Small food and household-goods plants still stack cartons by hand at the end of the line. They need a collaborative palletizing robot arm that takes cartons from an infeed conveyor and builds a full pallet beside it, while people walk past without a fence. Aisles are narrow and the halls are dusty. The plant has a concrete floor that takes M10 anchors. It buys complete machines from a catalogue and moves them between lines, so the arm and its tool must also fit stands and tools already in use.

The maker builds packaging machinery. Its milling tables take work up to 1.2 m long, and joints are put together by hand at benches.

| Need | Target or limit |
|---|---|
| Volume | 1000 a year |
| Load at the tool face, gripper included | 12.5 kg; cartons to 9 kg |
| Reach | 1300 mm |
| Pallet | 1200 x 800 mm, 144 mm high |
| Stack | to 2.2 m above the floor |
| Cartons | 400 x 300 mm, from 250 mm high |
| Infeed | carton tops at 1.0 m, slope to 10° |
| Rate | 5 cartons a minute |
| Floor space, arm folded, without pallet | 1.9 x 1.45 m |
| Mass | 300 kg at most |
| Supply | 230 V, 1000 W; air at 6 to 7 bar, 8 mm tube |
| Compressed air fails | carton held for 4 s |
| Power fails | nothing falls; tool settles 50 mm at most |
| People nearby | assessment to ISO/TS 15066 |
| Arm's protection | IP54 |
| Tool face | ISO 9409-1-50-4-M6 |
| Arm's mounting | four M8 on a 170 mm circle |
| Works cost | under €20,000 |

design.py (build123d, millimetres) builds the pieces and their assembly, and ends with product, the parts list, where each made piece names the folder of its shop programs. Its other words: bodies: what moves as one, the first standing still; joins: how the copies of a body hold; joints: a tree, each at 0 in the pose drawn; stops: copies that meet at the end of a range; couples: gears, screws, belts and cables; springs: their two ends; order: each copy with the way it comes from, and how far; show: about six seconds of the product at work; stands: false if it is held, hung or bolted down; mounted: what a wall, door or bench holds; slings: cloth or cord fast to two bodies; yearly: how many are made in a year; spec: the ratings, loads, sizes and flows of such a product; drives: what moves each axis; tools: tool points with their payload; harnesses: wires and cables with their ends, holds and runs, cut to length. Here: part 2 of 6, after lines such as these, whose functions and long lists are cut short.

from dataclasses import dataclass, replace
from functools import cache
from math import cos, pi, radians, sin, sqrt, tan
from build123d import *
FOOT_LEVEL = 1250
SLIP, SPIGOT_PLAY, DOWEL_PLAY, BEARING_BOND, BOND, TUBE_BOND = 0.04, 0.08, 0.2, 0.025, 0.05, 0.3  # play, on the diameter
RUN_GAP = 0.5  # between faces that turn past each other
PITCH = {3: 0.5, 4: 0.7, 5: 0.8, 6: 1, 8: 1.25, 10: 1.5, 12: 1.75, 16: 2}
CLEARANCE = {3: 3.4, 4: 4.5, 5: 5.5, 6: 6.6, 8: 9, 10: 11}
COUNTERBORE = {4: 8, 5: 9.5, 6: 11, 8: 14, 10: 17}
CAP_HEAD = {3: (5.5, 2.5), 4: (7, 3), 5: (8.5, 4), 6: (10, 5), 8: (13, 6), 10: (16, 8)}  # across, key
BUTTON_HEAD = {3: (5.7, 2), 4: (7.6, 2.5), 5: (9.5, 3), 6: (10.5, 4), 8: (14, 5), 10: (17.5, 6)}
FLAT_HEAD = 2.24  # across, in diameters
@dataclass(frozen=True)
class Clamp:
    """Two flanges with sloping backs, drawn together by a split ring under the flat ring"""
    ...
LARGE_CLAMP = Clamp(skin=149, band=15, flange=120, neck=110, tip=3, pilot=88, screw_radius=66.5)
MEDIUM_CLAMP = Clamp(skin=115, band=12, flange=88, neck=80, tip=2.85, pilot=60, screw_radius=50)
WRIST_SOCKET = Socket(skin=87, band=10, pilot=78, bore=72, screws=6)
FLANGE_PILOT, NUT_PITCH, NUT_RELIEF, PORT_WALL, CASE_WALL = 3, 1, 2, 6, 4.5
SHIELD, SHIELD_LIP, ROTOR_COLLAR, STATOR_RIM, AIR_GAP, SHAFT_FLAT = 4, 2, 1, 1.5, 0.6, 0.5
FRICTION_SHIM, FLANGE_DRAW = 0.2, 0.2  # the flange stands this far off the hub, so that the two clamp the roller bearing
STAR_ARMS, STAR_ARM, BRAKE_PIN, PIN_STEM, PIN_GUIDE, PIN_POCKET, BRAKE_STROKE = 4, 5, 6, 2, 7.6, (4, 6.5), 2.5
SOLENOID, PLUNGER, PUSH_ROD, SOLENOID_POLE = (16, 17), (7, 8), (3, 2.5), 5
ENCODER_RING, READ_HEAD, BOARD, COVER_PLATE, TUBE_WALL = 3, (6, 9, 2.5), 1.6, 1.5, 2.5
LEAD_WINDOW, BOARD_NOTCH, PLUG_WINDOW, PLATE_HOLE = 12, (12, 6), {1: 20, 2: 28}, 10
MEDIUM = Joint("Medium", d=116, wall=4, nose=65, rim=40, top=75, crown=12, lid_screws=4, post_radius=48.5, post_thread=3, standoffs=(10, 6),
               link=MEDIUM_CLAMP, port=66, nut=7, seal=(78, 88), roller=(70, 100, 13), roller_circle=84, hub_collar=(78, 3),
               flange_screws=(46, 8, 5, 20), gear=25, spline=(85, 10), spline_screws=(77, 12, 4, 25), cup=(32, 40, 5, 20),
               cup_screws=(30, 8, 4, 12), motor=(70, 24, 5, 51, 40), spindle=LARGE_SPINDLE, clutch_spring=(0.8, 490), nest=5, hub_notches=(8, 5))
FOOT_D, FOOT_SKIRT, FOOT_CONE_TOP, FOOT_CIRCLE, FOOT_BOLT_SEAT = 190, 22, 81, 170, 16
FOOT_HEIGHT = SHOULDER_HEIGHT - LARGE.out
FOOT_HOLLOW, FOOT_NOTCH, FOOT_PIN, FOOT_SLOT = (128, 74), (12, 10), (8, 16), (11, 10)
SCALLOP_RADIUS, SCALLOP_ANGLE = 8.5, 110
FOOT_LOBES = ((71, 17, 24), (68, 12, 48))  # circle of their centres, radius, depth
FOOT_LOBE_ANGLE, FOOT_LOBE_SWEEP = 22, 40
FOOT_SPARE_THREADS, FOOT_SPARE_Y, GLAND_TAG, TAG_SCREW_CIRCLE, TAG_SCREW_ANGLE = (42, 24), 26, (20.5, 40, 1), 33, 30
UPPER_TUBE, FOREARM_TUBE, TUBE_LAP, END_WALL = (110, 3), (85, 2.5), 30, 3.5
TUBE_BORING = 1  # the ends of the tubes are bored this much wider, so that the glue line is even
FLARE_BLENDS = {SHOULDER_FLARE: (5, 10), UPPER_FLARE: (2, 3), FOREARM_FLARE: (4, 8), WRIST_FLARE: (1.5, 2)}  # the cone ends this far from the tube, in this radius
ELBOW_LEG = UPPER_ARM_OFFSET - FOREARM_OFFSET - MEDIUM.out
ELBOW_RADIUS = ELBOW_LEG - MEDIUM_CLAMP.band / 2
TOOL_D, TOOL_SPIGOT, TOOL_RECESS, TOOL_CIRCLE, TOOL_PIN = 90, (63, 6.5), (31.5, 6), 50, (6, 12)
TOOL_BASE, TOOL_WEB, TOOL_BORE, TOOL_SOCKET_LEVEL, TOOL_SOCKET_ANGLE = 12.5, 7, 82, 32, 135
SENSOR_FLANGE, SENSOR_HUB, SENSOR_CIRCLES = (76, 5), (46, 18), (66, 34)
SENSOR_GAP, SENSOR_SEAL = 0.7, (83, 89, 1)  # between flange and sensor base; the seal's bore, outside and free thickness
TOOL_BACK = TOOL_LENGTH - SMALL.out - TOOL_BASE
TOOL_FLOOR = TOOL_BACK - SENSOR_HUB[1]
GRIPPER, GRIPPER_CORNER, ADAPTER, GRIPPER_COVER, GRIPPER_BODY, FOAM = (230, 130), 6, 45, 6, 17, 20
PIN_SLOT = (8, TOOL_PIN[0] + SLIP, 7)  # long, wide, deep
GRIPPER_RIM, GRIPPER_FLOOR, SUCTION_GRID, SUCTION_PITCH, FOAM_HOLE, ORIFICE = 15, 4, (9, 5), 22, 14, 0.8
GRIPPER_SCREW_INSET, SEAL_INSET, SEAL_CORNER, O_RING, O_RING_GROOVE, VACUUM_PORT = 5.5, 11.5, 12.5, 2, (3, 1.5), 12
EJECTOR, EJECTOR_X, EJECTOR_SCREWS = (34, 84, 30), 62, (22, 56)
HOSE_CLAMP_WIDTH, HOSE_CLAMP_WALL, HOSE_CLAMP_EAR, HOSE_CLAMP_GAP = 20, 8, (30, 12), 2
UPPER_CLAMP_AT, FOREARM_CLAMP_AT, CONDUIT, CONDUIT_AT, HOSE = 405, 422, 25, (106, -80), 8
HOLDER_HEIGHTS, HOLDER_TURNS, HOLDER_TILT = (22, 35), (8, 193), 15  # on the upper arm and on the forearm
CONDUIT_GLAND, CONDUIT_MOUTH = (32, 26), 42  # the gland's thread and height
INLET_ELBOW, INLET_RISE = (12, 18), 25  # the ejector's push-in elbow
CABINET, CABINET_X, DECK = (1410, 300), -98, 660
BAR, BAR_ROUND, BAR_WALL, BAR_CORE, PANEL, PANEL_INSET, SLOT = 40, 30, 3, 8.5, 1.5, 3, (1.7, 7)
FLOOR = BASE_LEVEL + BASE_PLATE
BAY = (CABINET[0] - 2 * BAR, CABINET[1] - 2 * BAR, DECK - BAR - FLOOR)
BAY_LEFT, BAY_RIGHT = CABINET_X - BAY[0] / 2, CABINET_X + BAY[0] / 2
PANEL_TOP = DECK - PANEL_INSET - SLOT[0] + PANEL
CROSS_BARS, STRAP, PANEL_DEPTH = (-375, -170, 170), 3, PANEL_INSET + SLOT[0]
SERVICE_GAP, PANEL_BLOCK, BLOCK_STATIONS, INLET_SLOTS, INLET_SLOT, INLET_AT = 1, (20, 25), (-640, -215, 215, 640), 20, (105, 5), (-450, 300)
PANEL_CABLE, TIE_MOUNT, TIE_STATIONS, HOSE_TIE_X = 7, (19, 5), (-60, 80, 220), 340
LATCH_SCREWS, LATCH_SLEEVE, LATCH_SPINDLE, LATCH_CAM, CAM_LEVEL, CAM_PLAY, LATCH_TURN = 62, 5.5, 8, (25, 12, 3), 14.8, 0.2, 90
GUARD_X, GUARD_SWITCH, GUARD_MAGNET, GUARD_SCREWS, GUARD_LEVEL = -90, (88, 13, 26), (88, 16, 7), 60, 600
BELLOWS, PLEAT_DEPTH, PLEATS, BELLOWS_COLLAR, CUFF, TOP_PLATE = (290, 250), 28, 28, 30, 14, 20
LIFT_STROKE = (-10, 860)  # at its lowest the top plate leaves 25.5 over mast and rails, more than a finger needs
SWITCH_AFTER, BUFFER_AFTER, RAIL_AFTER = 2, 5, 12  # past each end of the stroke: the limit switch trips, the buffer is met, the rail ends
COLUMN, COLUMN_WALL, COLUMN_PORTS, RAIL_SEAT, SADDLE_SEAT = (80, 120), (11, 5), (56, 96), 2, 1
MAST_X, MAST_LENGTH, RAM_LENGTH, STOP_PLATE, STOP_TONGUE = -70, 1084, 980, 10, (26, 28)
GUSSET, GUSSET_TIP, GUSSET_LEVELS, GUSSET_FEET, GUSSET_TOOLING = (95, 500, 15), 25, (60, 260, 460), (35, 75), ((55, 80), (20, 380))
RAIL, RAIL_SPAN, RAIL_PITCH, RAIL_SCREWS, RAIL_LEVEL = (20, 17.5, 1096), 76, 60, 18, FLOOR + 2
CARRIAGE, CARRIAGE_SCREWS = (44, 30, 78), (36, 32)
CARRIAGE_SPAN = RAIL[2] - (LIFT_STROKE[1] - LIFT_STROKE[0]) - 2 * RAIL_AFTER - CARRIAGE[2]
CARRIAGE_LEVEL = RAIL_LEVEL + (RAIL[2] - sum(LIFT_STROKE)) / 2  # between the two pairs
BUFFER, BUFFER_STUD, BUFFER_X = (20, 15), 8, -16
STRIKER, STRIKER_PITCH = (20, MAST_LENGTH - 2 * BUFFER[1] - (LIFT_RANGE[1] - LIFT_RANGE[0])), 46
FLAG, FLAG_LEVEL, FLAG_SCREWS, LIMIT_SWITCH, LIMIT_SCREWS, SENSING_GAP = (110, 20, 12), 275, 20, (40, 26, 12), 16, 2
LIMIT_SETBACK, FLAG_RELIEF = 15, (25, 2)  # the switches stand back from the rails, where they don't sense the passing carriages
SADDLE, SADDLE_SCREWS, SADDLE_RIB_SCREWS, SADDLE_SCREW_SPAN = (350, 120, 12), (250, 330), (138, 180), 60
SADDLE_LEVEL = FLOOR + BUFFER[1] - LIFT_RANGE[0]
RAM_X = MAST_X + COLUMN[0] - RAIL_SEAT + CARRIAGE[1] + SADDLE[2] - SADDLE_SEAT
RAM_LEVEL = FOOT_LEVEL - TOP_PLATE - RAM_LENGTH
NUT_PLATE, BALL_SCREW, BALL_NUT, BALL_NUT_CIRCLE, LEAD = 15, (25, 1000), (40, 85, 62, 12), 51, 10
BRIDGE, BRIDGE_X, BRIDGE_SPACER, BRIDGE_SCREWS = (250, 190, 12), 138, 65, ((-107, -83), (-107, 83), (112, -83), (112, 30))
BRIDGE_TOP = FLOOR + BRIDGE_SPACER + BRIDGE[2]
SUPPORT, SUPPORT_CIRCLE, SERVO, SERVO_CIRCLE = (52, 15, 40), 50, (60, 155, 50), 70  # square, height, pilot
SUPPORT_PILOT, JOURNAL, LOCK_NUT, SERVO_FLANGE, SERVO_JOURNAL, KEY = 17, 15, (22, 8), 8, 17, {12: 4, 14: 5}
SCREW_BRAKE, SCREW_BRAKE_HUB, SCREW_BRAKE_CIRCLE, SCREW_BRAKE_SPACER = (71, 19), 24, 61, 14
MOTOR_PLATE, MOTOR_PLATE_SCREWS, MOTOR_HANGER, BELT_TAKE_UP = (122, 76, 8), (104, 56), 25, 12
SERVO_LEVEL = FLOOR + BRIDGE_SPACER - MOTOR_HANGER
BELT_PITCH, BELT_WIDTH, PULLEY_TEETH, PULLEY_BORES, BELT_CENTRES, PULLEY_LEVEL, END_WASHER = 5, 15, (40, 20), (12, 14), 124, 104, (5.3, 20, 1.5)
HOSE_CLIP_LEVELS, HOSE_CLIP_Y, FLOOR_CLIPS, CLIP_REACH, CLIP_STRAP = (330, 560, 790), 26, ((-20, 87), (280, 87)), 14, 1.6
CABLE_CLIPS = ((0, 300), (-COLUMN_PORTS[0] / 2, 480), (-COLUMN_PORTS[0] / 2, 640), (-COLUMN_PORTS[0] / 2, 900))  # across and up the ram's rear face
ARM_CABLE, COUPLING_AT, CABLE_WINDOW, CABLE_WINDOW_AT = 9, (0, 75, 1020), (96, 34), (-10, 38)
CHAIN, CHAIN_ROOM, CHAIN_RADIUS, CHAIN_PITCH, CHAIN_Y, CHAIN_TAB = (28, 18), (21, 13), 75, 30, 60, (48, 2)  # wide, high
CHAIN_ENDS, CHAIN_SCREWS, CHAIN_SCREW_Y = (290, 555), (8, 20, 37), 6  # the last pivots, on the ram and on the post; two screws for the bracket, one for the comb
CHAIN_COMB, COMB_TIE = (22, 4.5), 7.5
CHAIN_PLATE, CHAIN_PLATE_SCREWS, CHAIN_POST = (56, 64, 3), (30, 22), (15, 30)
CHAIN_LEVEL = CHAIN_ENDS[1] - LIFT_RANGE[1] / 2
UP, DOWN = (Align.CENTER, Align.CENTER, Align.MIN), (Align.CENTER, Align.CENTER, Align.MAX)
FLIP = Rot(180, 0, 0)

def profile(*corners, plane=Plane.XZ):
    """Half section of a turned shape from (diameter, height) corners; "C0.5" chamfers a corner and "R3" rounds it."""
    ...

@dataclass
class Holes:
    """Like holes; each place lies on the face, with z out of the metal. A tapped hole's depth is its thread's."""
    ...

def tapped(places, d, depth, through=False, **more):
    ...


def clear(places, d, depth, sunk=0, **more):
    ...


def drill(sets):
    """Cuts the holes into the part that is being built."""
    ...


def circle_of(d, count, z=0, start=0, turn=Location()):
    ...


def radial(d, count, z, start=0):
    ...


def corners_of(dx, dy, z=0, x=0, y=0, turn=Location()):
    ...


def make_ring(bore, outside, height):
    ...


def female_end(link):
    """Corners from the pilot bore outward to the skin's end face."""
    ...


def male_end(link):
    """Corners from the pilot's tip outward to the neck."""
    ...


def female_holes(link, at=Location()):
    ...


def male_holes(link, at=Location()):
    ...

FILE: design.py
def make_flexspline(j):
    (length, boss, thick, bore), (circle, count, d, _) = j.cup, j.cup_screws
    outside = j.gear * 2.54 - 0.2
    with BuildPart() as cup:
        revolve(profile((bore, 0, "C0.5"), (boss, 0), (boss, 1), (outside, 1, "C1.5"), (outside, length), (outside - 1.6, length), (outside - 1.6, 1.8, "C1"),
                        (boss, 1.8), (boss, thick), (bore, thick)), Axis.Z)
        with PolarLocations(circle / 2, count, 22.5):
            Hole(d / 2 + 0.25)
    return cup.part


def make_friction_shim(j):
    """With it the flexspline's eight screws carry three times the peak torque; bare metal would slip."""
    (_, boss, _, bore), (circle, count, d, _) = j.cup, j.cup_screws
    with BuildPart() as shim:
        add(make_ring(bore + 0.2, boss, FRICTION_SHIM))
        with PolarLocations(circle / 2, count, 22.5):
            Hole(d / 2 + 0.25)
    return shim.part


def make_wave_generator(j):
    outside, width, bore = j.gear * 2.54 - 2.2, j.spline[1], j.spindle.end
    with BuildPart() as plug:
        revolve(profile((0, 0), (0.8 * outside, 0), (0.8 * outside, 1), (0.92 * outside, 1), (0.92 * outside, 0), (outside, 0, "C0.5"), (outside, width), (0, width)), Axis.Z)
        with BuildSketch():
            Circle(bore / 2)
            split(bisect_by=Plane.YZ.offset(bore / 2 - SHAFT_FLAT + SLIP), keep=Keep.BOTTOM)
        extrude(amount=width, mode=Mode.SUBTRACT)
    return plug.part


def make_bearing_ring(seat, race, width, row=0):
    edge = "C0.6" if width > 10 else "C0.3"
    track = [(race, (width + row) / 2), (race + row, width / 2), (race, (width - row) / 2)] if row else []
    with BuildPart() as ring:
        revolve(profile((race, 0), (seat, 0, edge), (seat, width, edge), (race, width), *track), Axis.Z)
    return ring.part


def make_stator(j):
    return make_bearing_ring(j.motor[0], j.motor[3], j.motor[1])


def make_end_winding(j):
    outside, inside, height = j.motor[0] - 2 * STATOR_RIM - 1.5, j.motor[3] + 1, j.motor[2]
    with BuildPart() as winding:
        revolve(profile((inside, 0), (outside, 0), (outside, height, "C1"), (inside, height, "C1")), Axis.Z)
    return winding.part


def make_rotor(j):
    return make_bearing_ring(j.motor[4], j.motor[3] - 2 * AIR_GAP, j.motor[1])


def make_output_seal(j):
    (shaft, outside), width = j.seal, j.nut - 2
    with BuildPart() as seal:
        revolve(profile((shaft + 2, 0), (outside, 0, "C0.5"), (outside, width), (outside - 3, width), (outside - 3, 1.2), (shaft + 3.5, 1.2),
                        (shaft + 2, width - 0.5), (shaft, width - 0.5), (shaft, width - 1.5)), Axis.Z)
    return seal.part


def make_solenoid():
    rod, bore, top = PUSH_ROD[0] + 0.1, PLUNGER[0] + 0.1, SOLENOID_POLE + PLUNGER[1] + BRAKE_STROKE
    with BuildPart() as solenoid:
        revolve(profile((rod, 0), (SOLENOID[0], 0), (*SOLENOID, "C0.8"), (0, SOLENOID[1]), (0, top), (bore, top), (bore, SOLENOID_POLE), (rod, SOLENOID_POLE)), Axis.Z)
    return solenoid.part


def make_plunger():
    (rod, out), (d, length) = PUSH_ROD, PLUNGER
    with BuildPart() as plunger:
        revolve(profile((0, -out), (rod, -out), (rod, SOLENOID_POLE), (d, SOLENOID_POLE), (d, SOLENOID_POLE + length), (0, SOLENOID_POLE + length)), Axis.Z)
    return plunger.part


def make_wire_grommet(bore):
    """Keeps the twisting wires off the plate's edge, and their twist and pull off the plug's crimps."""
    lip, top = PLATE_HOLE + 3, COVER_PLATE + 1.2
    with BuildPart() as grommet:
        revolve(profile((bore, -1, "R1"), (lip, -1), (lip, 0), (PLATE_HOLE, 0), (PLATE_HOLE, COVER_PLATE), (lip, COVER_PLATE), (lip, top), (bore, top, "R2")), Axis.Z)
    return grommet.part


def make_pin(d, length):
    with BuildPart() as pin:
        Cylinder(d / 2, length, align=UP)
        chamfer(pin.edges().filter_by(GeomType.CIRCLE), d / 10)
    return pin.part


def make_block(length, width, height, corner, holes=()):
    with BuildPart() as block:
        with BuildSketch():
            RectangleRounded(length, width, corner)
        extrude(amount=height)
        drill(holes)
    return block.part


def standoff_holes(d, length):
    return [tapped([Pos(0, 0, length)], d, min(length - 1, 2 * d + 1), True)]


def make_standoff(d, length):
    with BuildPart() as standoff:
        with BuildSketch():
            RegularPolygon(CAP_HEAD[d][0] / 2, 6, major_radius=False, rotation=30)
        extrude(amount=length)
        Cylinder(d / 2, 2 * d, align=DOWN)
        drill(standoff_holes(d, length))
    return standoff.part


@cache
def make_screw(standard, d, length):
    """ISO 4762 cap, ISO 7380 button, or ISO 10642 or 14581 countersunk head; the shank points down."""
    across, key = (CAP_HEAD if standard == "ISO4762" else BUTTON_HEAD)[d]
    head = {"ISO4762": [(d, 0), (across, 0), (across, d, f"C{d / 12:.2f}")],
            "ISO7380": [(d, 0), (across, 0), (across, 0.1 * d), (0.85 * across, 0.35 * d), (0.55 * across, 0.55 * d)],
            "ISO10642": [(d, (1 - FLAT_HEAD) * d / 2), (FLAT_HEAD * d, 0)],
            "ISO14581": [(d, -d / 2), (2 * d, 0)]}[standard]
    top = head[-1][1]
    with BuildPart() as screw:
        revolve(profile((0, -length), (d, -length, f"C{d / 10}"), *head, (0, top)), Axis.Z)
        with BuildSketch(Plane.XY.offset(top)):
            RegularPolygon(key / 2, 6, major_radius=False)
        extrude(amount=-0.4 * d, mode=Mode.SUBTRACT)
    return screw.part


def make_nut(d, flats, height):
    with BuildPart() as nut:
        with BuildSketch():
            RegularPolygon(flats / 2, 6, major_radius=False)
            Circle(d / 2, mode=Mode.SUBTRACT)
        extrude(amount=height)
    return nut.part


def make_gland(thread, cable, height):
    """A gland or straight fitting; its thread points down, 7 long."""
    with BuildPart() as gland:
        revolve(profile((0, -7), (thread, -7), (thread, 0), (thread + 1, 1), (thread + 1, height, "C2"), (0, height)), Axis.Z)
        for level in (0, height / 2):
            with BuildSketch(Plane.XY.offset(level)):
                RegularPolygon(thread / 2 + 2, 6, major_radius=False, rotation=30)
            extrude(amount=height / 4)
        Hole(cable / 2)
    return gland.part


# ---------------------------------------------------------------- foot, tubes, elbow and tool flange
def foot_section():
    link, (hollow, depth) = LARGE_CLAMP, FOOT_HOLLOW
    end = [(d, z + FOOT_HEIGHT, *callout) for d, z, *callout in female_end(link)]
    return profile((0, depth + 9), (link.pilot, depth + 9), *end, (link.skin, end[-1][1]), (link.skin, FOOT_CONE_TOP, "R12"),
                   (FOOT_D, FOOT_SKIRT - 2, "R8"), (FOOT_D, 0, "C0.5"), (hollow, 0), (hollow, depth), (0, depth))


def foot_scallops():
    """The vee pockets over the four bolts."""
    tip = FOOT_CIRCLE / 2 - SCALLOP_RADIUS / sin(radians(SCALLOP_ANGLE / 2))
    with BuildSketch(Plane.XY.offset(FOOT_SKIRT)) as scallops:
        with PolarLocations(tip, 4, 45):
            Polygon((0, 0), *((34, side * 34 * tan(radians(SCALLOP_ANGLE / 2))) for side in (-1, 1)), align=None)
        fillet(scallops.vertices().sort_by_distance((0, 0, 0))[:4], SCALLOP_RADIUS)
    return scallops.sketch


def foot_lobes(circle, radius):
    """Pockets in the underside, between the bosses of bolts and pins."""
    with BuildSketch() as lobes:
        for start in (FOOT_LOBE_ANGLE, -FOOT_LOBE_ANGLE):
            with PolarLocations(circle, 2, start):
                Circle(radius)
        for middle in (90, 270):
            with BuildLine(mode=Mode.PRIVATE) as path:
                CenterArc((0, 0), circle, middle - FOOT_LOBE_SWEEP / 2, FOOT_LOBE_SWEEP)
            SlotArc(path.wire(), 2 * radius)
    return lobes.sketch


def foot_slot():
    with BuildSketch(Pos(-FOOT_CIRCLE / 2, 0, 0)) as slot:
        SlotOverall(FOOT_SLOT[0], FOOT_PIN[0] + SLIP)
    return slot.sketch


def foot_holes():
    return [Holes(circle_of(FOOT_CIRCLE, 4, FOOT_SKIRT, 45), 8.5, FOOT_SKIRT, through=True, counterbore=(COUNTERBORE[8], FOOT_SKIRT - FOOT_BOLT_SEAT)),
            female_holes(LARGE_CLAMP, Pos(0, 0, FOOT_HEIGHT)),
            Holes(circle_of(FOOT_CIRCLE, 1, turn=FLIP), FOOT_PIN[0], FOOT_SLOT[1], "ream", countersink=9),
            tapped([Pos(0, 0, FOOT_HOLLOW[1] + 9)], 20, 9, True, fine=1.5),
            tapped(corners_of(*FOOT_SPARE_THREADS, FOOT_HOLLOW[1], y=FOOT_SPARE_Y, turn=FLIP) + circle_of(TAG_SCREW_CIRCLE, 1, FOOT_HOLLOW[1], TAG_SCREW_ANGLE, FLIP), 3, 5.5)]


def gland_tag_holes():
    return [clear(circle_of(TAG_SCREW_CIRCLE, 1, 0, TAG_SCREW_ANGLE, FLIP), 3, GLAND_TAG[2])]


def make_gland_tag():
    """Lies under the gland, and bonds the cable's screen to the anodised foot by its screw."""
    with BuildPart() as tag:
        add(make_ring(*GLAND_TAG))
        drill(gland_tag_holes())
    return tag.part


def make_foot():
    with BuildPart() as foot:
        revolve(foot_section(), Axis.Z)
        extrude(foot_scallops(), FOOT_CONE_TOP, mode=Mode.SUBTRACT)
        for circle, radius, depth in FOOT_LOBES:
            extrude(foot_lobes(circle, radius), depth, dir=(0, 0, 1), mode=Mode.SUBTRACT)
        with Locations((0, FOOT_D / 2, 0)):  # side exit for the cable
            Box(FOOT_NOTCH[0], 24, FOOT_NOTCH[1], align=UP, mode=Mode.SUBTRACT)
        extrude(foot_slot(), FOOT_SLOT[1], mode=Mode.SUBTRACT)
        drill(foot_holes())
    return foot.part


def make_arm_tube(tube, length):
    bore, depth = tube[0] - 2 * tube[1], TUBE_LAP + 1
    seat = bore + TUBE_BORING
    with BuildPart() as pipe:
        revolve(profile((seat, 0, "C0.5"), (tube[0], 0), (tube[0], length), (seat, length, "C0.5"), (seat, length - depth), (bore, length - depth),
                        (bore, depth), (seat, depth)), Axis.Z)
    return pipe.part


def make_tube_end(link, tube, flare):
    """Flares from the tube to the joint; its spigot is bonded into the tube."""
    end = male_end(link)
    start = link.band / 2 if isinstance(link, Clamp) else link.band + RUN_GAP
    spigot, shoulder = tube[0] - 2 * tube[1] + TUBE_BORING - TUBE_BOND, start + flare
    mouth, inside = link.pilot - (8 if isinstance(link, Clamp) else 26), round(spigot - 2 * END_WALL)
    land, blend = FLARE_BLENDS[flare]
    with BuildPart() as piece:
        revolve(profile((mouth, end[0][1], "C1"), *end, (end[-1][0], start), (link.skin, start),
                        (link.skin, start + 3, f"R{blend / 2}"), (tube[0], shoulder - land, f"R{blend}"), (tube[0], shoulder),
                        (spigot, shoulder), (spigot, shoulder + TUBE_LAP, "C1"), (inside, shoulder + TUBE_LAP, "C0.5"), (inside, start + 5), (mouth, start + 5, "C1")), Axis.Z)
        holes = male_holes(link)
        drill([holes])
        if isinstance(link, Clamp):
            with Locations(holes.places[0] * Pos(0, 0, -holes.depth)):  # the drill's point
                Cone(0, holes.d / 2, 0.3 * holes.d, align=DOWN, mode=Mode.SUBTRACT)
    return piece.part


ELBOW_ENDS = (Pos(0, 0, ELBOW_LEG), Pos(ELBOW_LEG, 0, 0) * Rot(0, 90, 0))


def elbow_bend(d):
    """A solid quarter bend between the two necks."""
    with BuildPart() as bend:
        with BuildSketch(Plane.XY.offset(ELBOW_RADIUS)):
            Circle(d / 2)
        revolve(axis=Axis((ELBOW_RADIUS, 0, ELBOW_RADIUS), (0, -1, 0)), revolution_arc=90)
    return bend.part


def elbow_shell():
    with BuildPart() as room:
        add(elbow_bend(MEDIUM_CLAMP.skin - 2 * MEDIUM.wall))
        for end in ELBOW_ENDS:
            split(bisect_by=Plane(end).offset(-MEDIUM_CLAMP.band / 2 - PORT_WALL), keep=Keep.BOTTOM)
    with BuildPart() as shell:
        add(elbow_bend(MEDIUM_CLAMP.skin))
        add(room.part, mode=Mode.SUBTRACT)
    return shell.part


def make_elbow():
    link = MEDIUM_CLAMP
    back = -link.band / 2 - 2
    with BuildPart() as collar:
        revolve(profile((link.pilot, back), *female_end(link), (link.neck, back)), Axis.Z)
    with BuildPart() as elbow:
        add(elbow_shell())
        with Locations(*ELBOW_ENDS):
            Cylinder(link.pilot / 2, link.band / 2 + PORT_WALL + 1, align=DOWN, mode=Mode.SUBTRACT)
            add(collar.part)
        drill([female_holes(link, end) for end in ELBOW_ENDS])
    return elbow.part


def sensor_base_holes():
    return [clear(circle_of(SENSOR_CIRCLES[1], 6, TOOL_WEB - TOOL_BASE), 4, TOOL_WEB), female_holes(WRIST_SOCKET)]


def make_sensor_base():
    link, web = WRIST_SOCKET, TOOL_WEB - TOOL_BASE
    with BuildPart() as base:
        revolve(profile((20, web, "C0.5"), (link.bore, web), *female_end(link), (TOOL_D, RUN_GAP, "C2.2"), (TOOL_D, -TOOL_BASE, "C0.4"), (20, -TOOL_BASE, "C0.5")), Axis.Z)
        drill(sensor_base_holes())
    return base.part


def tool_flange_holes():
    return [tapped(circle_of(TOOL_CIRCLE, 4, 0, 45, FLIP), 6, 10, countersink=7.5), Holes(circle_of(TOOL_CIRCLE, 1, 0, 180, FLIP), TOOL_PIN[0], 7, "ream", countersink=7),
            tapped(circle_of(SENSOR_CIRCLES[0], 4, TOOL_FLOOR), 4, 8.5), tapped(radial(TOOL_D, 1, TOOL_SOCKET_LEVEL, TOOL_SOCKET_ANGLE), 8, 4.5, True, fine=0.5)]


def make_tool_flange():
    (spigot, step), (recess, depth), top = TOOL_SPIGOT, TOOL_RECESS, TOOL_BACK - SENSOR_GAP
    with BuildPart() as flange:
        revolve(profile((0, depth), (recess, depth), (recess, 0, "C0.5"), (spigot, 0, "C0.5"), (spigot, step, "R0.8"), (TOOL_D, step, "C3"), (TOOL_D, top, "C0.4"),
                        (TOOL_BORE, top, "C0.5"), (TOOL_BORE, TOOL_FLOOR + 2), (SENSOR_FLANGE[0], TOOL_FLOOR + 2, "C0.5"), (SENSOR_FLANGE[0], TOOL_FLOOR), (0, TOOL_FLOOR)), Axis.Z)
        drill(tool_flange_holes())
    return flange.part


def make_sensor_seal():
    """Shuts the gap round the force sensor, and is too soft to take load from it"""
    return make_ring(*SENSOR_SEAL)


def force_sensor_holes():
    return [tapped(circle_of(SENSOR_CIRCLES[1], 6, SENSOR_HUB[1]), 4, 10), clear(circle_of(SENSOR_CIRCLES[0], 4, SENSOR_FLANGE[1]), 4, SENSOR_FLANGE[1])]


def make_force_sensor():
    (flange, thick), (hub, height) = SENSOR_FLANGE, SENSOR_HUB
    with BuildPart() as sensor:
        revolve(profile((0, 0), (flange - SLIP, 0, "C0.6"), (flange - SLIP, thick), (hub, thick), (hub, height), (20 - SLIP, height), (20 - SLIP, height + 2, "C0.4"), (0, height + 2)), Axis.Z)
        drill(force_sensor_holes())
    return sensor.part


def make_tool_socket():
    """M8 panel connector, eight pins."""
    with BuildPart() as socket:
        revolve(profile((0, -5), (8, -5), (8, 0), (10, 0), (10, 1.5), (7, 1.5), (7, 7), (0, 7)), Axis.Z)
    return socket.part


# ---------------------------------------------------------------- gripper and dress pack
def gripper_adapter_holes():
    return [clear(circle_of(TOOL_CIRCLE, 4, -ADAPTER, 45, FLIP), 6, ADAPTER, ADAPTER - 22), tapped(circle_of(TOOL_CIRCLE, 4, -ADAPTER, 0, FLIP), 6, 12)]


def pin_slot():
    """The pilot centres the adapter; the flange's pin only clocks it, in a radial slot."""
    with BuildSketch() as slot:
        with Locations((-TOOL_CIRCLE / 2, 0)):
            SlotOverall(*PIN_SLOT[:2])
    return slot.sketch


def make_gripper_adapter():
    pilot, outside = TOOL_RECESS[0] - SLIP, TOOL_SPIGOT[0] + 3
    with BuildPart() as adapter:
        revolve(profile((24, -ADAPTER), (outside, -ADAPTER, "C0.5"), (outside, 0, "C1"), (pilot, 0), (pilot, 4, "C0.5"), (24, 4)), Axis.Z)
        extrude(pin_slot(), -PIN_SLOT[2], mode=Mode.SUBTRACT)
        drill(gripper_adapter_holes())
    return adapter.part


def gripper_screws(z):
    dx, dy = (side - 2 * GRIPPER_SCREW_INSET for side in GRIPPER)
    return corners_of(dx, dy, z) + corners_of(dx / 3, dy, z) + corners_of(dx, 0, z)


def gripper_cover_holes():
    t = GRIPPER_COVER
    return [clear(gripper_screws(t), 4, t), clear(circle_of(TOOL_CIRCLE, 4, t), 6, t), Holes([Pos(EJECTOR_X, 0, t)], VACUUM_PORT, t, through=True),
            tapped(corners_of(*EJECTOR_SCREWS, t, EJECTOR_X), 4, t, True)]


def make_gripper_cover():
    return make_block(*GRIPPER, GRIPPER_COVER, GRIPPER_CORNER, gripper_cover_holes())


def suction_holes(z):
    return [Pos(0, 0, z) * p for p in GridLocations(SUCTION_PITCH, SUCTION_PITCH, *SUCTION_GRID).local_locations]


def gripper_body_holes():
    return [tapped(gripper_screws(GRIPPER_BODY), 4, 8), Holes([p * FLIP for p in suction_holes(0)], ORIFICE, GRIPPER_FLOOR, through=True)]


def vacuum_chamber():
    with BuildSketch(Plane.XY.offset(GRIPPER_FLOOR)) as chamber:
        RectangleRounded(GRIPPER[0] - 2 * GRIPPER_RIM, GRIPPER[1] - 2 * GRIPPER_RIM, 9)
    return chamber.sketch


def seal_line(outward=0.0):
    """The middle of the O-ring's groove round the chamber, or a line beside it."""
    with BuildSketch() as line:
        RectangleRounded(*(side - 2 * (SEAL_INSET - outward) for side in GRIPPER), SEAL_CORNER + outward)
    return line.sketch


def make_chamber_seal():
    with BuildPart() as seal:
        with BuildSketch(Plane.XZ):
            with Locations((GRIPPER[0] / 2 - SEAL_INSET, 0)):
                Circle(O_RING / 2)
        sweep(path=seal_line().wire())
    return seal.part


def make_o_ring(bore):
    with BuildPart() as ring:
        Torus((bore + O_RING) / 2, O_RING / 2)
    return ring.part


def make_gripper_body():
    width, depth = O_RING_GROOVE
    with BuildPart() as body:
        add(make_block(*GRIPPER, GRIPPER_BODY, GRIPPER_CORNER))
        extrude(vacuum_chamber(), GRIPPER_BODY, mode=Mode.SUBTRACT)
        with BuildSketch(Plane.XY.offset(GRIPPER_BODY)):
            add(seal_line(width / 2))
            add(seal_line(-width / 2), mode=Mode.SUBTRACT)
        extrude(amount=-depth, mode=Mode.SUBTRACT)
        drill(gripper_body_holes())
    return body.part


def make_foam_pad():
    return make_block(*GRIPPER, FOAM, GRIPPER_CORNER, [Holes(suction_holes(FOAM), FOAM_HOLE, FOAM, through=True)])


EJECTOR_INLET = Location((0, -EJECTOR[1] / 2 - HOSE, EJECTOR[2] / 2), (0, INLET_RISE - 90, 0)) * Pos(0, 0, INLET_ELBOW[1])


def make_ejector():
    """Compact ejector with valve, vacuum switch and silencer; it draws through its underside, and takes its air through a push-in elbow."""
    width, length, height = EJECTOR
    with BuildPart() as ejector:
        add(make_block(*EJECTOR, 3, [clear(corners_of(*EJECTOR_SCREWS, height), 4, height, 5), Holes([FLIP], VACUUM_PORT, height / 2 + 3)]))
        add(make_ring(VACUUM_PORT + 2, VACUUM_PORT + 2 + 2 * O_RING_GROOVE[0], O_RING_GROOVE[1]), mode=Mode.SUBTRACT)
        silencer = Location((0, length / 2 + 10, height / 2), (-90, 0, 0))
        with Locations(silencer):
            Cylinder(7.5, length + 10 + 2 * HOSE, align=DOWN)
        with Locations(EJECTOR_INLET):
            Cylinder(INLET_ELBOW[0] / 2, INLET_ELBOW[1], align=DOWN)
        drill([Holes([silencer], 6, length + 10 + 1.5 * HOSE), Holes([EJECTOR_INLET], 5, INLET_ELBOW[1])])
    return ejector.part


def hose_clamp_holes(tube, on_ear):
    reach, thick = tube[0] / 2 + HOSE_CLAMP_EAR[0], HOSE_CLAMP_EAR[1]
    ears = [Pos(side * (reach - 15), HOSE_CLAMP_GAP / 2 + thick, HOSE_CLAMP_WIDTH / 2) * Rot(-90, 0, 0) for side in (1, -1)]
    holder = (Pos(reach, (HOSE_CLAMP_GAP + thick) / 2, HOSE_CLAMP_WIDTH / 2) * Rot(0, 90, 0) if on_ear
              else Pos(0, tube[0] / 2 + HOSE_CLAMP_WALL, HOSE_CLAMP_WIDTH / 2) * Rot(-90, 0, 90))
    return [clear(ears[:1], 6, thick), tapped(ears[1:], 6, thick, True), tapped([holder], 5, 7.5 if on_ear else HOSE_CLAMP_WALL + 0.5, not on_ear)]


def make_hose_clamp(tube, on_ear):
    """One of two like halves; the conduit holder screws into its crown or the end of an ear."""
    with BuildPart() as half:
        with BuildSketch() as outline:
            Circle(tube[0] / 2 + HOSE_CLAMP_WALL)
            Rectangle(tube[0] + 2 * HOSE_CLAMP_EAR[0], 2 * HOSE_CLAMP_EAR[1] + HOSE_CLAMP_GAP)
            fillet(outline.vertices(), 2)
            Circle(tube[0] / 2, mode=Mode.SUBTRACT)
            split(bisect_by=Plane.ZX.offset(HOSE_CLAMP_GAP / 2))
        extrude(amount=HOSE_CLAMP_WIDTH)
        drill(hose_clamp_holes(tube, on_ear))
    return half.part


def holder_eye(height):
    return Location((0, 0, height), (0, 90 + HOLDER_TILT, 0))


def make_conduit_holder(height):
    with BuildPart() as holder:
        Box(16, 12, height, align=UP)
        Cylinder(2.5, 6, align=DOWN)
        with Locations(holder_eye(height)):
            Cylinder(CONDUIT / 2 + 4, 18)
            Hole(CONDUIT / 2)
    return holder.part


# ---------------------------------------------------------------- lifting column
def on_column_face(x, y, z, side=1):
    """A place on an upright face that looks along x; its own x points up."""
    return Plane((x, y, z), x_dir=(0, 0, 1), z_dir=(side, 0, 0)).location


def on_column_back(x, z):
    """A place on the rear face of mast or ram; its own x points to the left, its y up."""
    return Plane((x, COLUMN[1] / 2, z), x_dir=(-1, 0, 0), z_dir=(0, 1, 0)).location


def column_section():
    """One extrusion serves mast and ram: thick walls for the rails, a screw port in each corner."""
    with BuildSketch() as hollow:
        Rectangle(*(side - 2 * wall for side, wall in zip(COLUMN, COLUMN_WALL)))
        with GridLocations(*COLUMN_PORTS, 2, 2):
            Rectangle(22, 22, mode=Mode.SUBTRACT)
        fillet(hollow.vertices(), 3)
    with BuildSketch() as section:
        RectangleRounded(*COLUMN, 3)
        add(hollow.sketch, mode=Mode.SUBTRACT)
        with GridLocations(*COLUMN_PORTS, 2, 2):
            Circle((10 - PITCH[10]) / 2, mode=Mode.SUBTRACT)
    return section.sketch


def make_length(section, length, holes=()):
    with BuildPart() as bar:
        extrude(section, length)
        drill(holes)
    return bar.part


def port_threads(dx, dy, length, d):
    return tapped(corners_of(dx, dy, 0, turn=FLIP) + corners_of(dx, dy, length), d, 3 * d)


def rail_stations():
    return [(k - (RAIL_SCREWS - 1) / 2) * RAIL_PITCH for k in range(RAIL_SCREWS)]


RAIL_PLACES = [on_column_face(COLUMN[0] / 2 - RAIL_SEAT, side * RAIL_SPAN / 2, RAIL_LEVEL - FLOOR + RAIL[2] / 2) for side in (-1, 1)]
CARRIAGE_PLACES = corners_of(CARRIAGE_SPAN, RAIL_SPAN, SADDLE[2] + CARRIAGE[1], CARRIAGE_LEVEL - SADDLE_LEVEL - SADDLE[0] / 2, turn=FLIP)

SADDLE_ON_RAM = on_column_face(SADDLE_SEAT - COLUMN[0] / 2, 0, SADDLE_LEVEL + SADDLE[0] / 2 - RAM_LEVEL, -1)
CHAIN_PLATE_ON_RAM = on_column_face(COLUMN[0] / 2, CHAIN_Y + (CHAIN[0] - CHAIN_PLATE[1]) / 2, CHAIN_ENDS[0] + CHAIN_TAB[0] / 2 - RAM_LEVEL)
STRIKER_ON_SADDLE = Pos(-SADDLE[0] / 2, 0, SADDLE[2] + RAIL_SEAT + STRIKER[0] / 2) * Rot(0, 90, 0)
FLAG_TIP = MAST_X + COLUMN[0] / 2 - LIMIT_SETBACK + SENSING_GAP - RAM_X
FLAG_ON_RAM = on_column_back(FLAG_TIP + FLAG[0] / 2, FLAG_LEVEL - RAM_LEVEL) * Pos(0, 0, FLAG[2]) * FLIP
LIMIT_PLACES = [on_column_back((COLUMN[0] - LIMIT_SWITCH[0]) / 2 - LIMIT_SETBACK, FLAG_LEVEL + end + side * (SWITCH_AFTER + FLAG[1] / 2) - FLOOR)
                for end, side in zip(LIFT_STROKE, (-1, 1))]
CABLE_CLIP_PLACES = [on_column_back(*at) for at in CABLE_CLIPS]
HOSE_CLIP_PLACES = [Plane((COLUMN[0] / 2, HOSE_CLIP_Y, z), x_dir=(0, 1, 0), z_dir=(1, 0, 0)).location for z in HOSE_CLIP_LEVELS]
FLOOR_CLIP_PLACES = [Location((x, y, FLOOR), 90) for x, y in FLOOR_CLIPS]


def under(at, sets):
    """Where the screws of a piece at that place come out of it."""
    return [at * p * Pos(0, 0, -h.depth) for h in sets for p in h.places]


def mast_holes():
    """Ports, rail screws, the gusset's screws in the back wall with the holes through which they are driven, and the limit switches' screws."""
    return [port_threads(*COLUMN_PORTS, MAST_LENGTH, 10), tapped([rail * Pos(x, 0, 0) for rail in RAIL_PLACES for x in rail_stations()], 5, 12.5),
            clear([on_column_face(COLUMN_WALL[0] - COLUMN[0] / 2, 0, z) for z in GUSSET_LEVELS], 8, COLUMN_WALL[0]),
            Holes([on_column_face(COLUMN[0] / 2, 0, z) for z in GUSSET_LEVELS], COUNTERBORE[8], COLUMN_WALL[0], through=True),
            tapped([p for at in LIMIT_PLACES for p in under(at, limit_switch_holes())], 4, COLUMN_WALL[1], True)]


def ram_holes():
    return [port_threads(*COLUMN_PORTS, RAM_LENGTH, 10), tapped(under(SADDLE_ON_RAM, saddle_holes()[1:3]), 8, COLUMN_WALL[0] - SADDLE_SEAT, True),
            tapped(CABLE_CLIP_PLACES[:1] + under(FLAG_ON_RAM, flag_holes()), 5, COLUMN_WALL[1], True), tapped(CABLE_CLIP_PLACES[1:], 5, 9, True),
            tapped(HOSE_CLIP_PLACES + under(CHAIN_PLATE_ON_RAM, chain_plate_holes()[:1]), 5, COLUMN_WALL[0], True)]


def make_mast():
    """Both rail seats are milled in one set-up; the rails are pushed against the rib that is left between them."""
    with BuildPart() as mast:
        extrude(column_section(), MAST_LENGTH)
        with BuildSketch() as seats:
            with Locations((COLUMN[0] / 2, 0)):
                Rectangle(2 * RAIL_SEAT, COLUMN[1])
                Rectangle(2 * RAIL_SEAT, RAIL_SPAN - RAIL[0], mode=Mode.SUBTRACT)
        extrude(seats.sketch, MAST_LENGTH, mode=Mode.SUBTRACT)
        drill(mast_holes())
    return mast.part


def make_ram():
    """Its milled seat ends in a shoulder, which stands on the saddle's upper edge."""
    with BuildPart() as ram:
        extrude(column_section(), RAM_LENGTH)
        with Locations(SADDLE_ON_RAM):
            Box(*SADDLE, align=UP, mode=Mode.SUBTRACT)
        drill(ram_holes())
    return ram.part


def gusset_holes():
    """The threads in its edges, and the holes by which it is held for milling."""
    middle = GUSSET[2] / 2
    return [tapped([Location((0, y, middle), (0, -90, 0)) for y in GUSSET_LEVELS] + [Location((x, 0, middle), (90, 0, 0)) for x in GUSSET_FEET], 8, 17),
            clear([Pos(x, y, GUSSET[2]) for x, y in GUSSET_TOOLING], 10, GUSSET[2])]


def gusset_outline(stock=0.0):
    width, height, _ = GUSSET
    with BuildSketch() as outline:
        Polygon((-stock, -stock), (width, -stock), (width, GUSSET_TIP), (GUSSET_TIP, height), (-stock, height), align=None)
    return outline.sketch


def make_gusset():
    """Braces the mast's narrow way, toward the conveyor, up to the deck."""
    return make_length(gusset_outline(), GUSSET[2], gusset_holes())


def rail_section(play=0.0):
    width, height, _ = RAIL
    with BuildSketch(Plane.YZ) as section:
        Rectangle(width + 2 * play, height + play, align=(Align.CENTER, Align.MIN))
        with Locations(*((side * (width / 2 + play), 0.55 * height) for side in (-1, 1))):
            Rectangle(4, 4, rotation=45, mode=Mode.SUBTRACT)
    return section.sketch


def rail_holes():
    return [clear([Pos(x, 0, RAIL[1]) for x in rail_stations()], 5, RAIL[1], 8.5)]


def make_rail():
    with BuildPart() as rail:
        extrude(rail_section(), RAIL[2] / 2, both=True)
        with BuildSketch() as lead_in:
            Rectangle(RAIL[2], RAIL[0] + 1)
            chamfer(lead_in.vertices(), 1.5)
        extrude(amount=RAIL[1], mode=Mode.INTERSECT)
        drill(rail_holes())
    return rail.part


def carriage_holes():
    return [tapped(corners_of(*CARRIAGE_SCREWS, CARRIAGE[1]), 5, 7)]


def make_carriage():
    width, height, length = CARRIAGE
    with BuildPart() as carriage:
        with Locations((0, 0, height)):
            Box(length, width, height - 4.6, align=DOWN)
        extrude(rail_section(0.03), length, both=True, mode=Mode.SUBTRACT)
        drill(carriage_holes())
    return carriage.part


def saddle_holes():
    length, _, t = SADDLE
    return [clear([at * p for at in CARRIAGE_PLACES for p in corners_of(*CARRIAGE_SCREWS, CARRIAGE[1] + t)], 5, t, 5.5),
            clear([p for x in SADDLE_SCREWS for p in corners_of(0, SADDLE_SCREW_SPAN, t, x - length / 2)], 8, t),
            clear([Pos(x - length / 2, 0, t + RAIL_SEAT) for x in SADDLE_RIB_SCREWS], 8, t + RAIL_SEAT, 8.3),
            tapped(under(STRIKER_ON_SADDLE, striker_holes()), 8, t + RAIL_SEAT, True)]


def carriage_seats():
    with BuildSketch(Plane.XY.offset(SADDLE[2])) as seats:
        Rectangle(SADDLE[0] + 20, SADDLE[1] + 10)
        Rectangle(SADDLE[0] + 20, RAIL_SPAN - CARRIAGE[0], mode=Mode.SUBTRACT)
    return seats.sketch


def make_saddle():
    """The carriages are pushed against its milled rib, as the rails are against the mast's."""
    with BuildPart() as saddle:
        add(make_block(*SADDLE[:2], SADDLE[2] + RAIL_SEAT, 4))
        extrude(carriage_seats(), RAIL_SEAT, mode=Mode.SUBTRACT)
        drill(saddle_holes())
    return saddle.part


def striker_holes():
    side, length = STRIKER
    return [clear([p for k in (-1.5, -0.5, 0.5, 1.5) for p in radial(side, 1, length / 2 + k * STRIKER_PITCH, 180)], 8, side)]


def make_striker():
    """Lies on the saddle's rib between the carriages; its ends meet the buffers, so that no carriage is ever a stop."""
    side, length = STRIKER
    with BuildPart() as bar:
        Box(side, side, length, align=UP)
        drill(striker_holes())
    return bar.part


def flag_holes():
    return [clear(corners_of(FLAG_SCREWS, 0, 0, FLAG_TIP + FLAG[0] / 2, turn=FLIP), 5, FLAG[2])]


def flag_relief():
    with BuildSketch(Pos(FLAG[0] / 2, 0, FLAG[2])) as relief:
        Rectangle(2 * FLAG_RELIEF[0], 3 * FLAG[1])
    return relief.sketch


def make_limit_flag():
    """Reaches from the ram to the limit switches; its tip is relieved where it passes behind the mast."""
    with BuildPart() as flag:
        add(make_block(*FLAG, 2))
        extrude(flag_relief(), -FLAG_RELIEF[1], mode=Mode.SUBTRACT)
        drill(flag_holes())
    return flag.part


def limit_switch_holes():
    length, _, height = LIMIT_SWITCH
    return [clear(corners_of(0, LIMIT_SCREWS, height, length / 4), 4, height)]


def stop_plate_holes():
    return [clear(corners_of(*COLUMN_PORTS, STOP_PLATE), 10, STOP_PLATE), tapped([Pos(BUFFER_X - MAST_X, 0, STOP_PLATE)], 6, STOP_PLATE, True)]


def make_stop_plate():
    """Caps the mast. The rails run on past it; its tongue reaches between the carriages and carries the upper buffer."""
    with BuildPart() as plate:
        with BuildSketch() as outline:
            with Locations((COLUMN[0] / 2 - RAIL_SEAT - RUN_GAP, 0)):
                Rectangle(COLUMN[0], COLUMN[1] + 6, align=(Align.MAX, Align.CENTER))
                Rectangle(*STOP_TONGUE, align=(Align.MIN, Align.CENTER))
            fillet(outline.vertices(), 4)
        extrude(amount=STOP_PLATE)
        drill(stop_plate_holes())
    return plate.part


def nut_plate_holes():
    return [clear(corners_of(*COLUMN_PORTS, turn=FLIP), 10, NUT_PLATE), tapped(circle_of(BALL_NUT_CIRCLE, 4, NUT_PLATE, 45), 6, NUT_PLATE, True),
            Holes([Pos(0, 0, NUT_PLATE)], BALL_NUT[0] + 0.5, NUT_PLATE, through=True)]


def make_nut_plate():
    return make_block(COLUMN[0] - 2 * SADDLE_SEAT - 1, COLUMN[1], NUT_PLATE, 4, nut_plate_holes())


def ball_nut_holes():
    return [clear(circle_of(BALL_NUT_CIRCLE, 4, -BALL_NUT[3], 45, FLIP), 6, BALL_NUT[3])]


def make_ball_nut():
    body, length, flange, thick = BALL_NUT
    with BuildPart() as nut:
        revolve(profile((BALL_SCREW[0] + 0.1, -thick), (flange, -thick), (flange, 0), (body, 0), (body, length - thick, "C1"), (BALL_SCREW[0] + 0.1, length - thick)), Axis.Z)
        drill(ball_nut_holes())
    return nut.part


SCREW_LEVEL = BRIDGE_TOP + SUPPORT[1]
LOCK_NUT_LEVEL = BRIDGE_TOP - SUPPORT_PILOT - LOCK_NUT[1]
PULLEY_WIDTH = BELT_WIDTH + 7
SHAFT_END, BRAKE_TOP = PULLEY_LEVEL + 1, FLOOR + BRIDGE_SPACER - SCREW_BRAKE_SPACER


def add_key(d, end, length):
    with Locations((d / 2 + 1.5, 0, end + 1)):
        Box(KEY[d], KEY[d], length - 2, align=(Align.MAX, Align.CENTER, Align.MIN))


def cut_keyed_bore(d, length):
    Hole((d + SLIP) / 2)
    with Locations((d / 2 + 1.7, 0, 0)):
        Box(KEY[d], KEY[d] + SLIP, length, align=(Align.MAX, Align.CENTER, Align.MIN), mode=Mode.SUBTRACT)


def shaft_end_holes(level):
    """For the screw that draws the pulley against its shoulder."""
    return [tapped([Pos(0, 0, SHAFT_END - level) * FLIP], 5, 12)]


def make_ball_screw():
    (d, length), seat, end, step = BALL_SCREW, PULLEY_BORES[0], SHAFT_END - SCREW_LEVEL, BRAKE_TOP - SCREW_LEVEL
    with BuildPart() as screw:
        revolve(profile((0, end), (seat, end, "C0.5"), (seat, step), (JOURNAL, step, "C0.5"), (JOURNAL, 0), (d, 0), (d, length, "C1"), (0, length)), Axis.Z)
        add_key(seat, end, step - end)
        drill(shaft_end_holes(SCREW_LEVEL))
    return screw.part


def screw_brake_holes():
    return [clear(circle_of(SCREW_BRAKE_CIRCLE, 3, turn=FLIP), 4, SCREW_BRAKE[1], 4.5)]


def make_screw_brake():
    with BuildPart() as brake:
        add(make_ring(SCREW_BRAKE_HUB + 0.2, *SCREW_BRAKE))
        drill(screw_brake_holes())
    return brake.part


def make_screw_brake_hub():
    length = BRAKE_TOP - PULLEY_LEVEL - PULLEY_WIDTH
    with BuildPart() as hub:
        Cylinder(SCREW_BRAKE_HUB / 2, length, align=UP)
        cut_keyed_bore(PULLEY_BORES[0], length)
    return hub.part


def support_holes():
    return [clear(circle_of(SUPPORT_CIRCLE, 4, SUPPORT[1], 45), 5, SUPPORT[1], 6)]


def make_screw_support():
    side, height, pilot = SUPPORT
    with BuildPart() as support:
        add(make_block(side, side, height, 8, support_holes()))
        Cylinder(pilot / 2, SUPPORT_PILOT, align=DOWN)
        Hole(BALL_SCREW[0] / 2 + 0.53)
    return support.part


SCREW_ON_BRIDGE = Pos(RAM_X - BRIDGE_X, 0, BRIDGE[2])
SERVO_ON_BRIDGE = Pos(RAM_X - BRIDGE_X + BELT_CENTRES, 0, 0)


def bridge_holes():
    t = BRIDGE[2]
    return [clear([Pos(x, y, t) for x, y in BRIDGE_SCREWS], 8, t), tapped([SCREW_ON_BRIDGE * p for p in circle_of(SUPPORT_CIRCLE, 4, 0, 45)], 5, t, True),
            tapped([SCREW_ON_BRIDGE * p for p in circle_of(SCREW_BRAKE_CIRCLE, 3)], 4, t, True), Holes([SCREW_ON_BRIDGE], SUPPORT[2] + 0.5, t, through=True)]


def tension_slots():
    """No wider than the screws need, so that hangers and screw heads bear on both edges."""
    with BuildSketch(SERVO_ON_BRIDGE) as slots:
        with GridLocations(*MOTOR_PLATE_SCREWS, 2, 2):
            SlotCenterToCenter(BELT_TAKE_UP, CLEARANCE[6])
    return slots.sketch


def make_drive_bridge():
    with BuildPart() as bridge:
        add(make_block(*BRIDGE, 8, bridge_holes()))
        with BuildSketch(SERVO_ON_BRIDGE):
            RectangleRounded(SERVO[0] + BELT_TAKE_UP + 2, SERVO[0] + 2, 3)
        with BuildSketch(Pos(RAM_X + COLUMN[0] / 2 - 2 - BRIDGE_X, CHAIN_Y - CHAIN[0] / 2 - 3)):  # the energy chain passes
            RectangleRounded(*BRIDGE[:2], 5, align=(Align.MIN, Align.MIN))
        extrude(amount=BRIDGE[2], mode=Mode.SUBTRACT)
        extrude(tension_slots(), BRIDGE[2], mode=Mode.SUBTRACT)
    return bridge.part


def motor_plate_holes():
    t = MOTOR_PLATE[2]
    return [tapped(corners_of(*MOTOR_PLATE_SCREWS, t), 6, t, True), tapped(circle_of(SERVO_CIRCLE, 4, t, 45), 5, t, True),
            Holes([Pos(0, 0, t)], SERVO[2] + 0.5, t, through=True)]


def make_motor_plate():
    """Slides under the bridge to tension the belt; the motor lifts out of it with its pulley."""
    return make_block(*MOTOR_PLATE, 6, motor_plate_holes())


def servo_holes():
    return [clear(circle_of(SERVO_CIRCLE, 4, SERVO_FLANGE, 45), 5, SERVO_FLANGE)]


def make_servo():
    side, length, pilot = SERVO
    with BuildPart() as servo:
        add(make_block(side, side, length, 3, servo_holes()))
        with BuildSketch(Plane.XY.offset(SERVO_FLANGE)):  # room for the screws and their key
            with GridLocations(side, side, 2, 2):
                RectangleRounded(21, 21, 5)
        extrude(amount=length, mode=Mode.SUBTRACT)
        Cylinder(pilot / 2, 3, align=DOWN)
        Cylinder(SERVO_JOURNAL / 2 + 0.03, 120, mode=Mode.SUBTRACT)
    return servo.part


def make_servo_shaft():
    d, end, step = PULLEY_BORES[1], SHAFT_END - SERVO_LEVEL, PULLEY_LEVEL + PULLEY_WIDTH - SERVO_LEVEL
    with BuildPart() as shaft:
        revolve(profile((0, end), (d, end, "C0.5"), (d, step), (SERVO_JOURNAL, step), (SERVO_JOURNAL, 59.9), (0, 59.9)), Axis.Z)
        add_key(d, end, step - end)
        drill(shaft_end_holes(SERVO_LEVEL))
    return shaft.part


def pulley_radius(teeth):
    return teeth * BELT_PITCH / (2 * pi) - 0.57


def make_pulley(teeth, bore):
    r = pulley_radius(teeth)
    with BuildPart() as pulley:
        with BuildSketch():
            Circle(r)
            with PolarLocations(r - 0.6, teeth):
                Circle(1.55, mode=Mode.SUBTRACT)
        extrude(amount=PULLEY_WIDTH)
        with Locations((0, 0, 0), (0, 0, PULLEY_WIDTH - 2.5)):
            Cylinder(r + 3.5, 2.5, align=UP)
        cut_keyed_bore(bore, PULLEY_WIDTH)
    return pulley.part


def make_belt():
    large, small = map(pulley_radius, PULLEY_TEETH)
    lean = (large - small) / BELT_CENTRES
    with BuildPart() as belt:
        with BuildSketch():
            for back, mode in ((1.7, Mode.ADD), (0, Mode.SUBTRACT)):
                touch = lambda x, r, side: (x + (r + back) * lean, side * (r + back) * sqrt(1 - lean**2))
                with BuildLine():
                    ThreePointArc(touch(0, large, 1), (-large - back, 0), touch(0, large, -1))
                    Line(touch(0, large, -1), touch(BELT_CENTRES, small, -1))
                    ThreePointArc(touch(BELT_CENTRES, small, -1), (BELT_CENTRES + small + back, 0), touch(BELT_CENTRES, small, 1))
                    Line(touch(BELT_CENTRES, small, 1), touch(0, large, 1))
                make_face(mode=mode)
        extrude(amount=BELT_WIDTH)
    return belt.part


def top_plate_holes():
    t = TOP_PLATE
    return [clear(corners_of(*COLUMN_PORTS, t, RAM_X), 10, t, 11), tapped(circle_of(FOOT_CIRCLE, 4, t, 45), 8, t, True),
            Holes(circle_of(FOOT_CIRCLE, 2, t), FOOT_PIN[0], 10, "ream"), tapped([Pos(*CONDUIT_AT, t)], CONDUIT_GLAND[0], t, True, fine=1.5, countersink=CONDUIT_MOUTH)]


def cable_window():
    with BuildSketch() as window:
        with Locations(CABLE_WINDOW_AT):
            SlotOverall(*CABLE_WINDOW, 90)  # the plug of the arm's lead goes down through its rear end, behind the column
    return window.sketch


def make_top_plate():
    with BuildPart() as plate:
        add(make_block(*BELLOWS, TOP_PLATE, 3, top_plate_holes()))
        extrude(cable_window(), TOP_PLATE, mode=Mode.SUBTRACT)
    return plate.part


def make_bellows():
    """Pleated fabric between two cuffs with inward flanges; at the top of the stroke it is drawn out to 84% of its flat length."""
    height = FOOT_LEVEL - TOP_PLATE - DECK
    pitch = (height - BELLOWS_COLLAR - 6) / PLEATS
    folds = [(0, 0), *((6 + k * pitch / 2, PLEAT_DEPTH * (k % 2)) for k in range(2 * PLEATS + 1)), (height, 0)]
    with BuildPart() as bellows:
        for wall, mode in ((0.5, Mode.ADD), (2.5, Mode.SUBTRACT)):
            for z, depth in folds:
                with BuildSketch(Plane.XY.offset(z)):
                    Rectangle(*(side - 2 * (depth + wall) for side in BELLOWS))
            loft(ruled=True, mode=mode)
        with BuildSketch(Plane.XY, Plane.XY.offset(height - 1.5)):
            Rectangle(*(side - 2 for side in BELLOWS))
            Rectangle(*(side - 2 * CUFF for side in BELLOWS), mode=Mode.SUBTRACT)
        extrude(amount=1.5)
        with BuildSketch():  # between the long rails the lower cuff steps down to the deck
            Rectangle(BELLOWS[0] - 2, BAY[1] - 1)
            Rectangle(BELLOWS[0] - 2 * CUFF, BAY[1], mode=Mode.SUBTRACT)
        extrude(amount=PANEL_TOP - DECK)
    return bellows.part


def chain_holes():
    """In the bracket on the ram, and in that on the post."""
    face = CHAIN_RADIUS + CHAIN[1] / 2 - CHAIN_TAB[1]
    return [clear([on_column_face(side * face, CHAIN_SCREW_Y, end + z - CHAIN_LEVEL, -side) for z in CHAIN_SCREWS[:2]], 4, CHAIN_TAB[1]) for side, end in zip((-1, 1), CHAIN_ENDS)]


def add_chain_bracket(k):
    """The tab that is screwed down, with two cheeks over the last link: 0 on the ram, 1 on the post."""
    (width, height), (length, t), side = CHAIN, CHAIN_TAB, 2 * k - 1
    with Locations((side * CHAIN_RADIUS, 0, CHAIN_ENDS[k] - CHAIN_LEVEL)):
        with Locations((side * (height - t) / 2, 0, 0)):
            Box(t, width + 2 * t, length - CHAIN_COMB[0] - RUN_GAP, align=UP)
        with Locations(*corners_of(0, width + t, CHAIN_SCREWS[0])):
            Box(height, t, CHAIN_PITCH + CHAIN_SCREWS[0], align=DOWN)
    drill([chain_holes()[k]])


def make_energy_chain():
    width, height = CHAIN
    with BuildSketch() as section:
        Rectangle(height, width)
        Rectangle(*CHAIN_ROOM[::-1], mode=Mode.SUBTRACT)
    with BuildPart() as chain:
        revolve(Pos(CHAIN_RADIUS, 0) * section.sketch, Axis.Y, 180)
        for side, end in zip((-1, 1), CHAIN_ENDS):
            length = end - CHAIN_PITCH / 2 - CHAIN_LEVEL
            extrude(Pos(side * CHAIN_RADIUS, 0) * section.sketch, length)
            with Locations(*((side * CHAIN_RADIUS, 0, length - (k + 0.5) * CHAIN_PITCH) for k in range(int(length / CHAIN_PITCH)))):  # between the cross bars
                Box(height, CHAIN_ROOM[0], CHAIN_PITCH / 3, mode=Mode.SUBTRACT)
        add_chain_bracket(1)
    return chain.part


def make_chain_moving_end():
    with BuildPart() as bracket:
        add_chain_bracket(0)
    return bracket.part


def chain_comb_holes():
    return [clear([Pos(0, -CHAIN_SCREW_Y, CHAIN_COMB[1])], 4, CHAIN_COMB[1], countersink=4 * FLAT_HEAD)]


def make_chain_comb():
    """Cable and hose are tied to it where they leave the chain."""
    length, height = CHAIN_COMB
    with BuildPart() as comb:
        add(make_block(length, CHAIN[0], height, 1, chain_comb_holes()))
        with GridLocations(length, 0, 2, 1):  # the ties pass under and between its teeth
            Box(12, CHAIN[0], 2.5, align=UP, mode=Mode.SUBTRACT)
            Box(12, 3, height, align=UP, mode=Mode.SUBTRACT)
    return comb.part


def chain_plate_holes():
    _, width, t = CHAIN_PLATE
    return [clear(corners_of(CHAIN_PLATE_SCREWS[0], 0, t, y=CHAIN_PLATE_SCREWS[1]), 5, t),
            tapped([Pos(x - CHAIN_TAB[0] / 2, (CHAIN[0] - width) / 2 - CHAIN_SCREW_Y, t) for x in CHAIN_SCREWS], 4, t, True)]


def make_chain_plate():
    return make_block(*CHAIN_PLATE, 3, chain_plate_holes())


def chain_post_holes():
    return [tapped(corners_of(0, CHAIN_POST[1] / 2, turn=FLIP), 6, 17),
            tapped([on_column_face(-CHAIN_POST[0] / 2, CHAIN_SCREW_Y, CHAIN_ENDS[1] + z - FLOOR, -1) for z in CHAIN_SCREWS], 4, 8)]


def make_chain_post():
    """Carries the chain's fixed end; the chain unrolls along it."""
    with BuildPart() as post:
        Box(*CHAIN_POST, CHAIN_ENDS[1] + CHAIN_TAB[0] + 5 - FLOOR, align=UP)
        drill(chain_post_holes())
    return post.part


def clip_eye(cable):
    return Location((CLIP_REACH, 0, cable / 2 + 2.1), (90, 0, 0))


def make_tie_mount():
    side, height = TIE_MOUNT
    with BuildPart() as mount:
        add(make_block(side, side, 2, 2))
        Box(9, 5, height, align=UP)
        with Locations((0, 0, 2)):
            Box(5, side, 1.8, align=UP, mode=Mode.SUBTRACT)
    return mount.part


def make_p_clip(cable):
    with BuildPart() as clip:
        with Locations((-6, 0, 0)):
            Box(CLIP_REACH + 4, 12, CLIP_STRAP, align=(Align.MIN, Align.CENTER, Align.MIN))
        Hole(CLEARANCE[5] / 2)
        with Locations(clip_eye(cable)):
            Cylinder(cable / 2 + 2, 12)
            Hole(cable / 2)
    return clip.part


# ---------------------------------------------------------------- cabinet
def bar_section(rounded):
    """40 x 40 extrusion with two panel slots."""
    slot_y, inside = BAR / 2 - PANEL_INSET - SLOT[0] / 2, BAR - 2 * BAR_WALL
    slots = [Pos(-BAR / 2, slot_y), Pos(slot_y, -BAR / 2) * Rot(0, 0, 90) if rounded else Pos(BAR / 2, slot_y)]
    with BuildSketch() as voids:
        Rectangle(inside, inside)
        if rounded:
            fillet(voids.vertices().sort_by_distance((BAR, BAR, 0))[0], BAR_ROUND - BAR_WALL)
        with Locations(*slots):
            Rectangle(2 * SLOT[1] + 6, SLOT[0] + 5, mode=Mode.SUBTRACT)
        Circle(BAR_CORE / 2 + 3.5, mode=Mode.SUBTRACT)
        for angle, web in ((0, BAR_WALL), (90, BAR_WALL if rounded else 8), (180, 8 if rounded else BAR_WALL), (270, 8)):
            with Locations(Rot(0, 0, angle)):
                Rectangle(BAR, web, align=(Align.MIN, Align.CENTER), mode=Mode.SUBTRACT)
        fillet(voids.vertices(), 0.8)
    with BuildSketch() as section:
        Rectangle(BAR, BAR)
        if rounded:
            fillet(section.vertices().sort_by_distance((BAR, BAR, 0))[0], BAR_ROUND)
        with Locations(*slots):
            Rectangle(2 * SLOT[1], SLOT[0], mode=Mode.SUBTRACT)
        Circle(BAR_CORE / 2, mode=Mode.SUBTRACT)
        add(voids.sketch, mode=Mode.SUBTRACT)
    return section.sketch


def long_rail_holes():
    stations = [*CROSS_BARS, *(CABINET_X + x for x in BLOCK_STATIONS), GUARD_X - GUARD_SCREWS / 2, GUARD_X + GUARD_SCREWS / 2]
    return [tapped([p for x in stations for angle in (180, 270) for p in radial(BAR, 1, BAY_RIGHT - x, angle)], 5, 11.5)]


def cross_bar_holes():
    return [tapped([p for z in (BAR / 2, BAY[1] - BAR / 2) for p in radial(BAR, 1, z, 270)], 5, 10.5)]


def latch_bar_holes():
    return cross_bar_holes() + [tapped([p for side in (-1, 1) for p in radial(BAR, 1, BAY[1] / 2 + side * LATCH_SCREWS / 2, 90)], 4, 8),
                                Holes(radial(BAR, 1, BAY[1] / 2, 90), LATCH_SLEEVE + 0.5, BAR, through=True)]


def upright_holes():
    return [tapped([FLIP], 10, 25)]


SILL_SCREWS = (-BAY[0] / 2 + 120, 0, BAY[0] / 2 - 120)


def sill_holes():
    return [clear([p for x in SILL_SCREWS for p in radial(BAR, 1, BAY[0] / 2 + x)], 6, BAR)]


def make_long_rail():
    return make_length(bar_section(True), BAY[0], long_rail_holes())
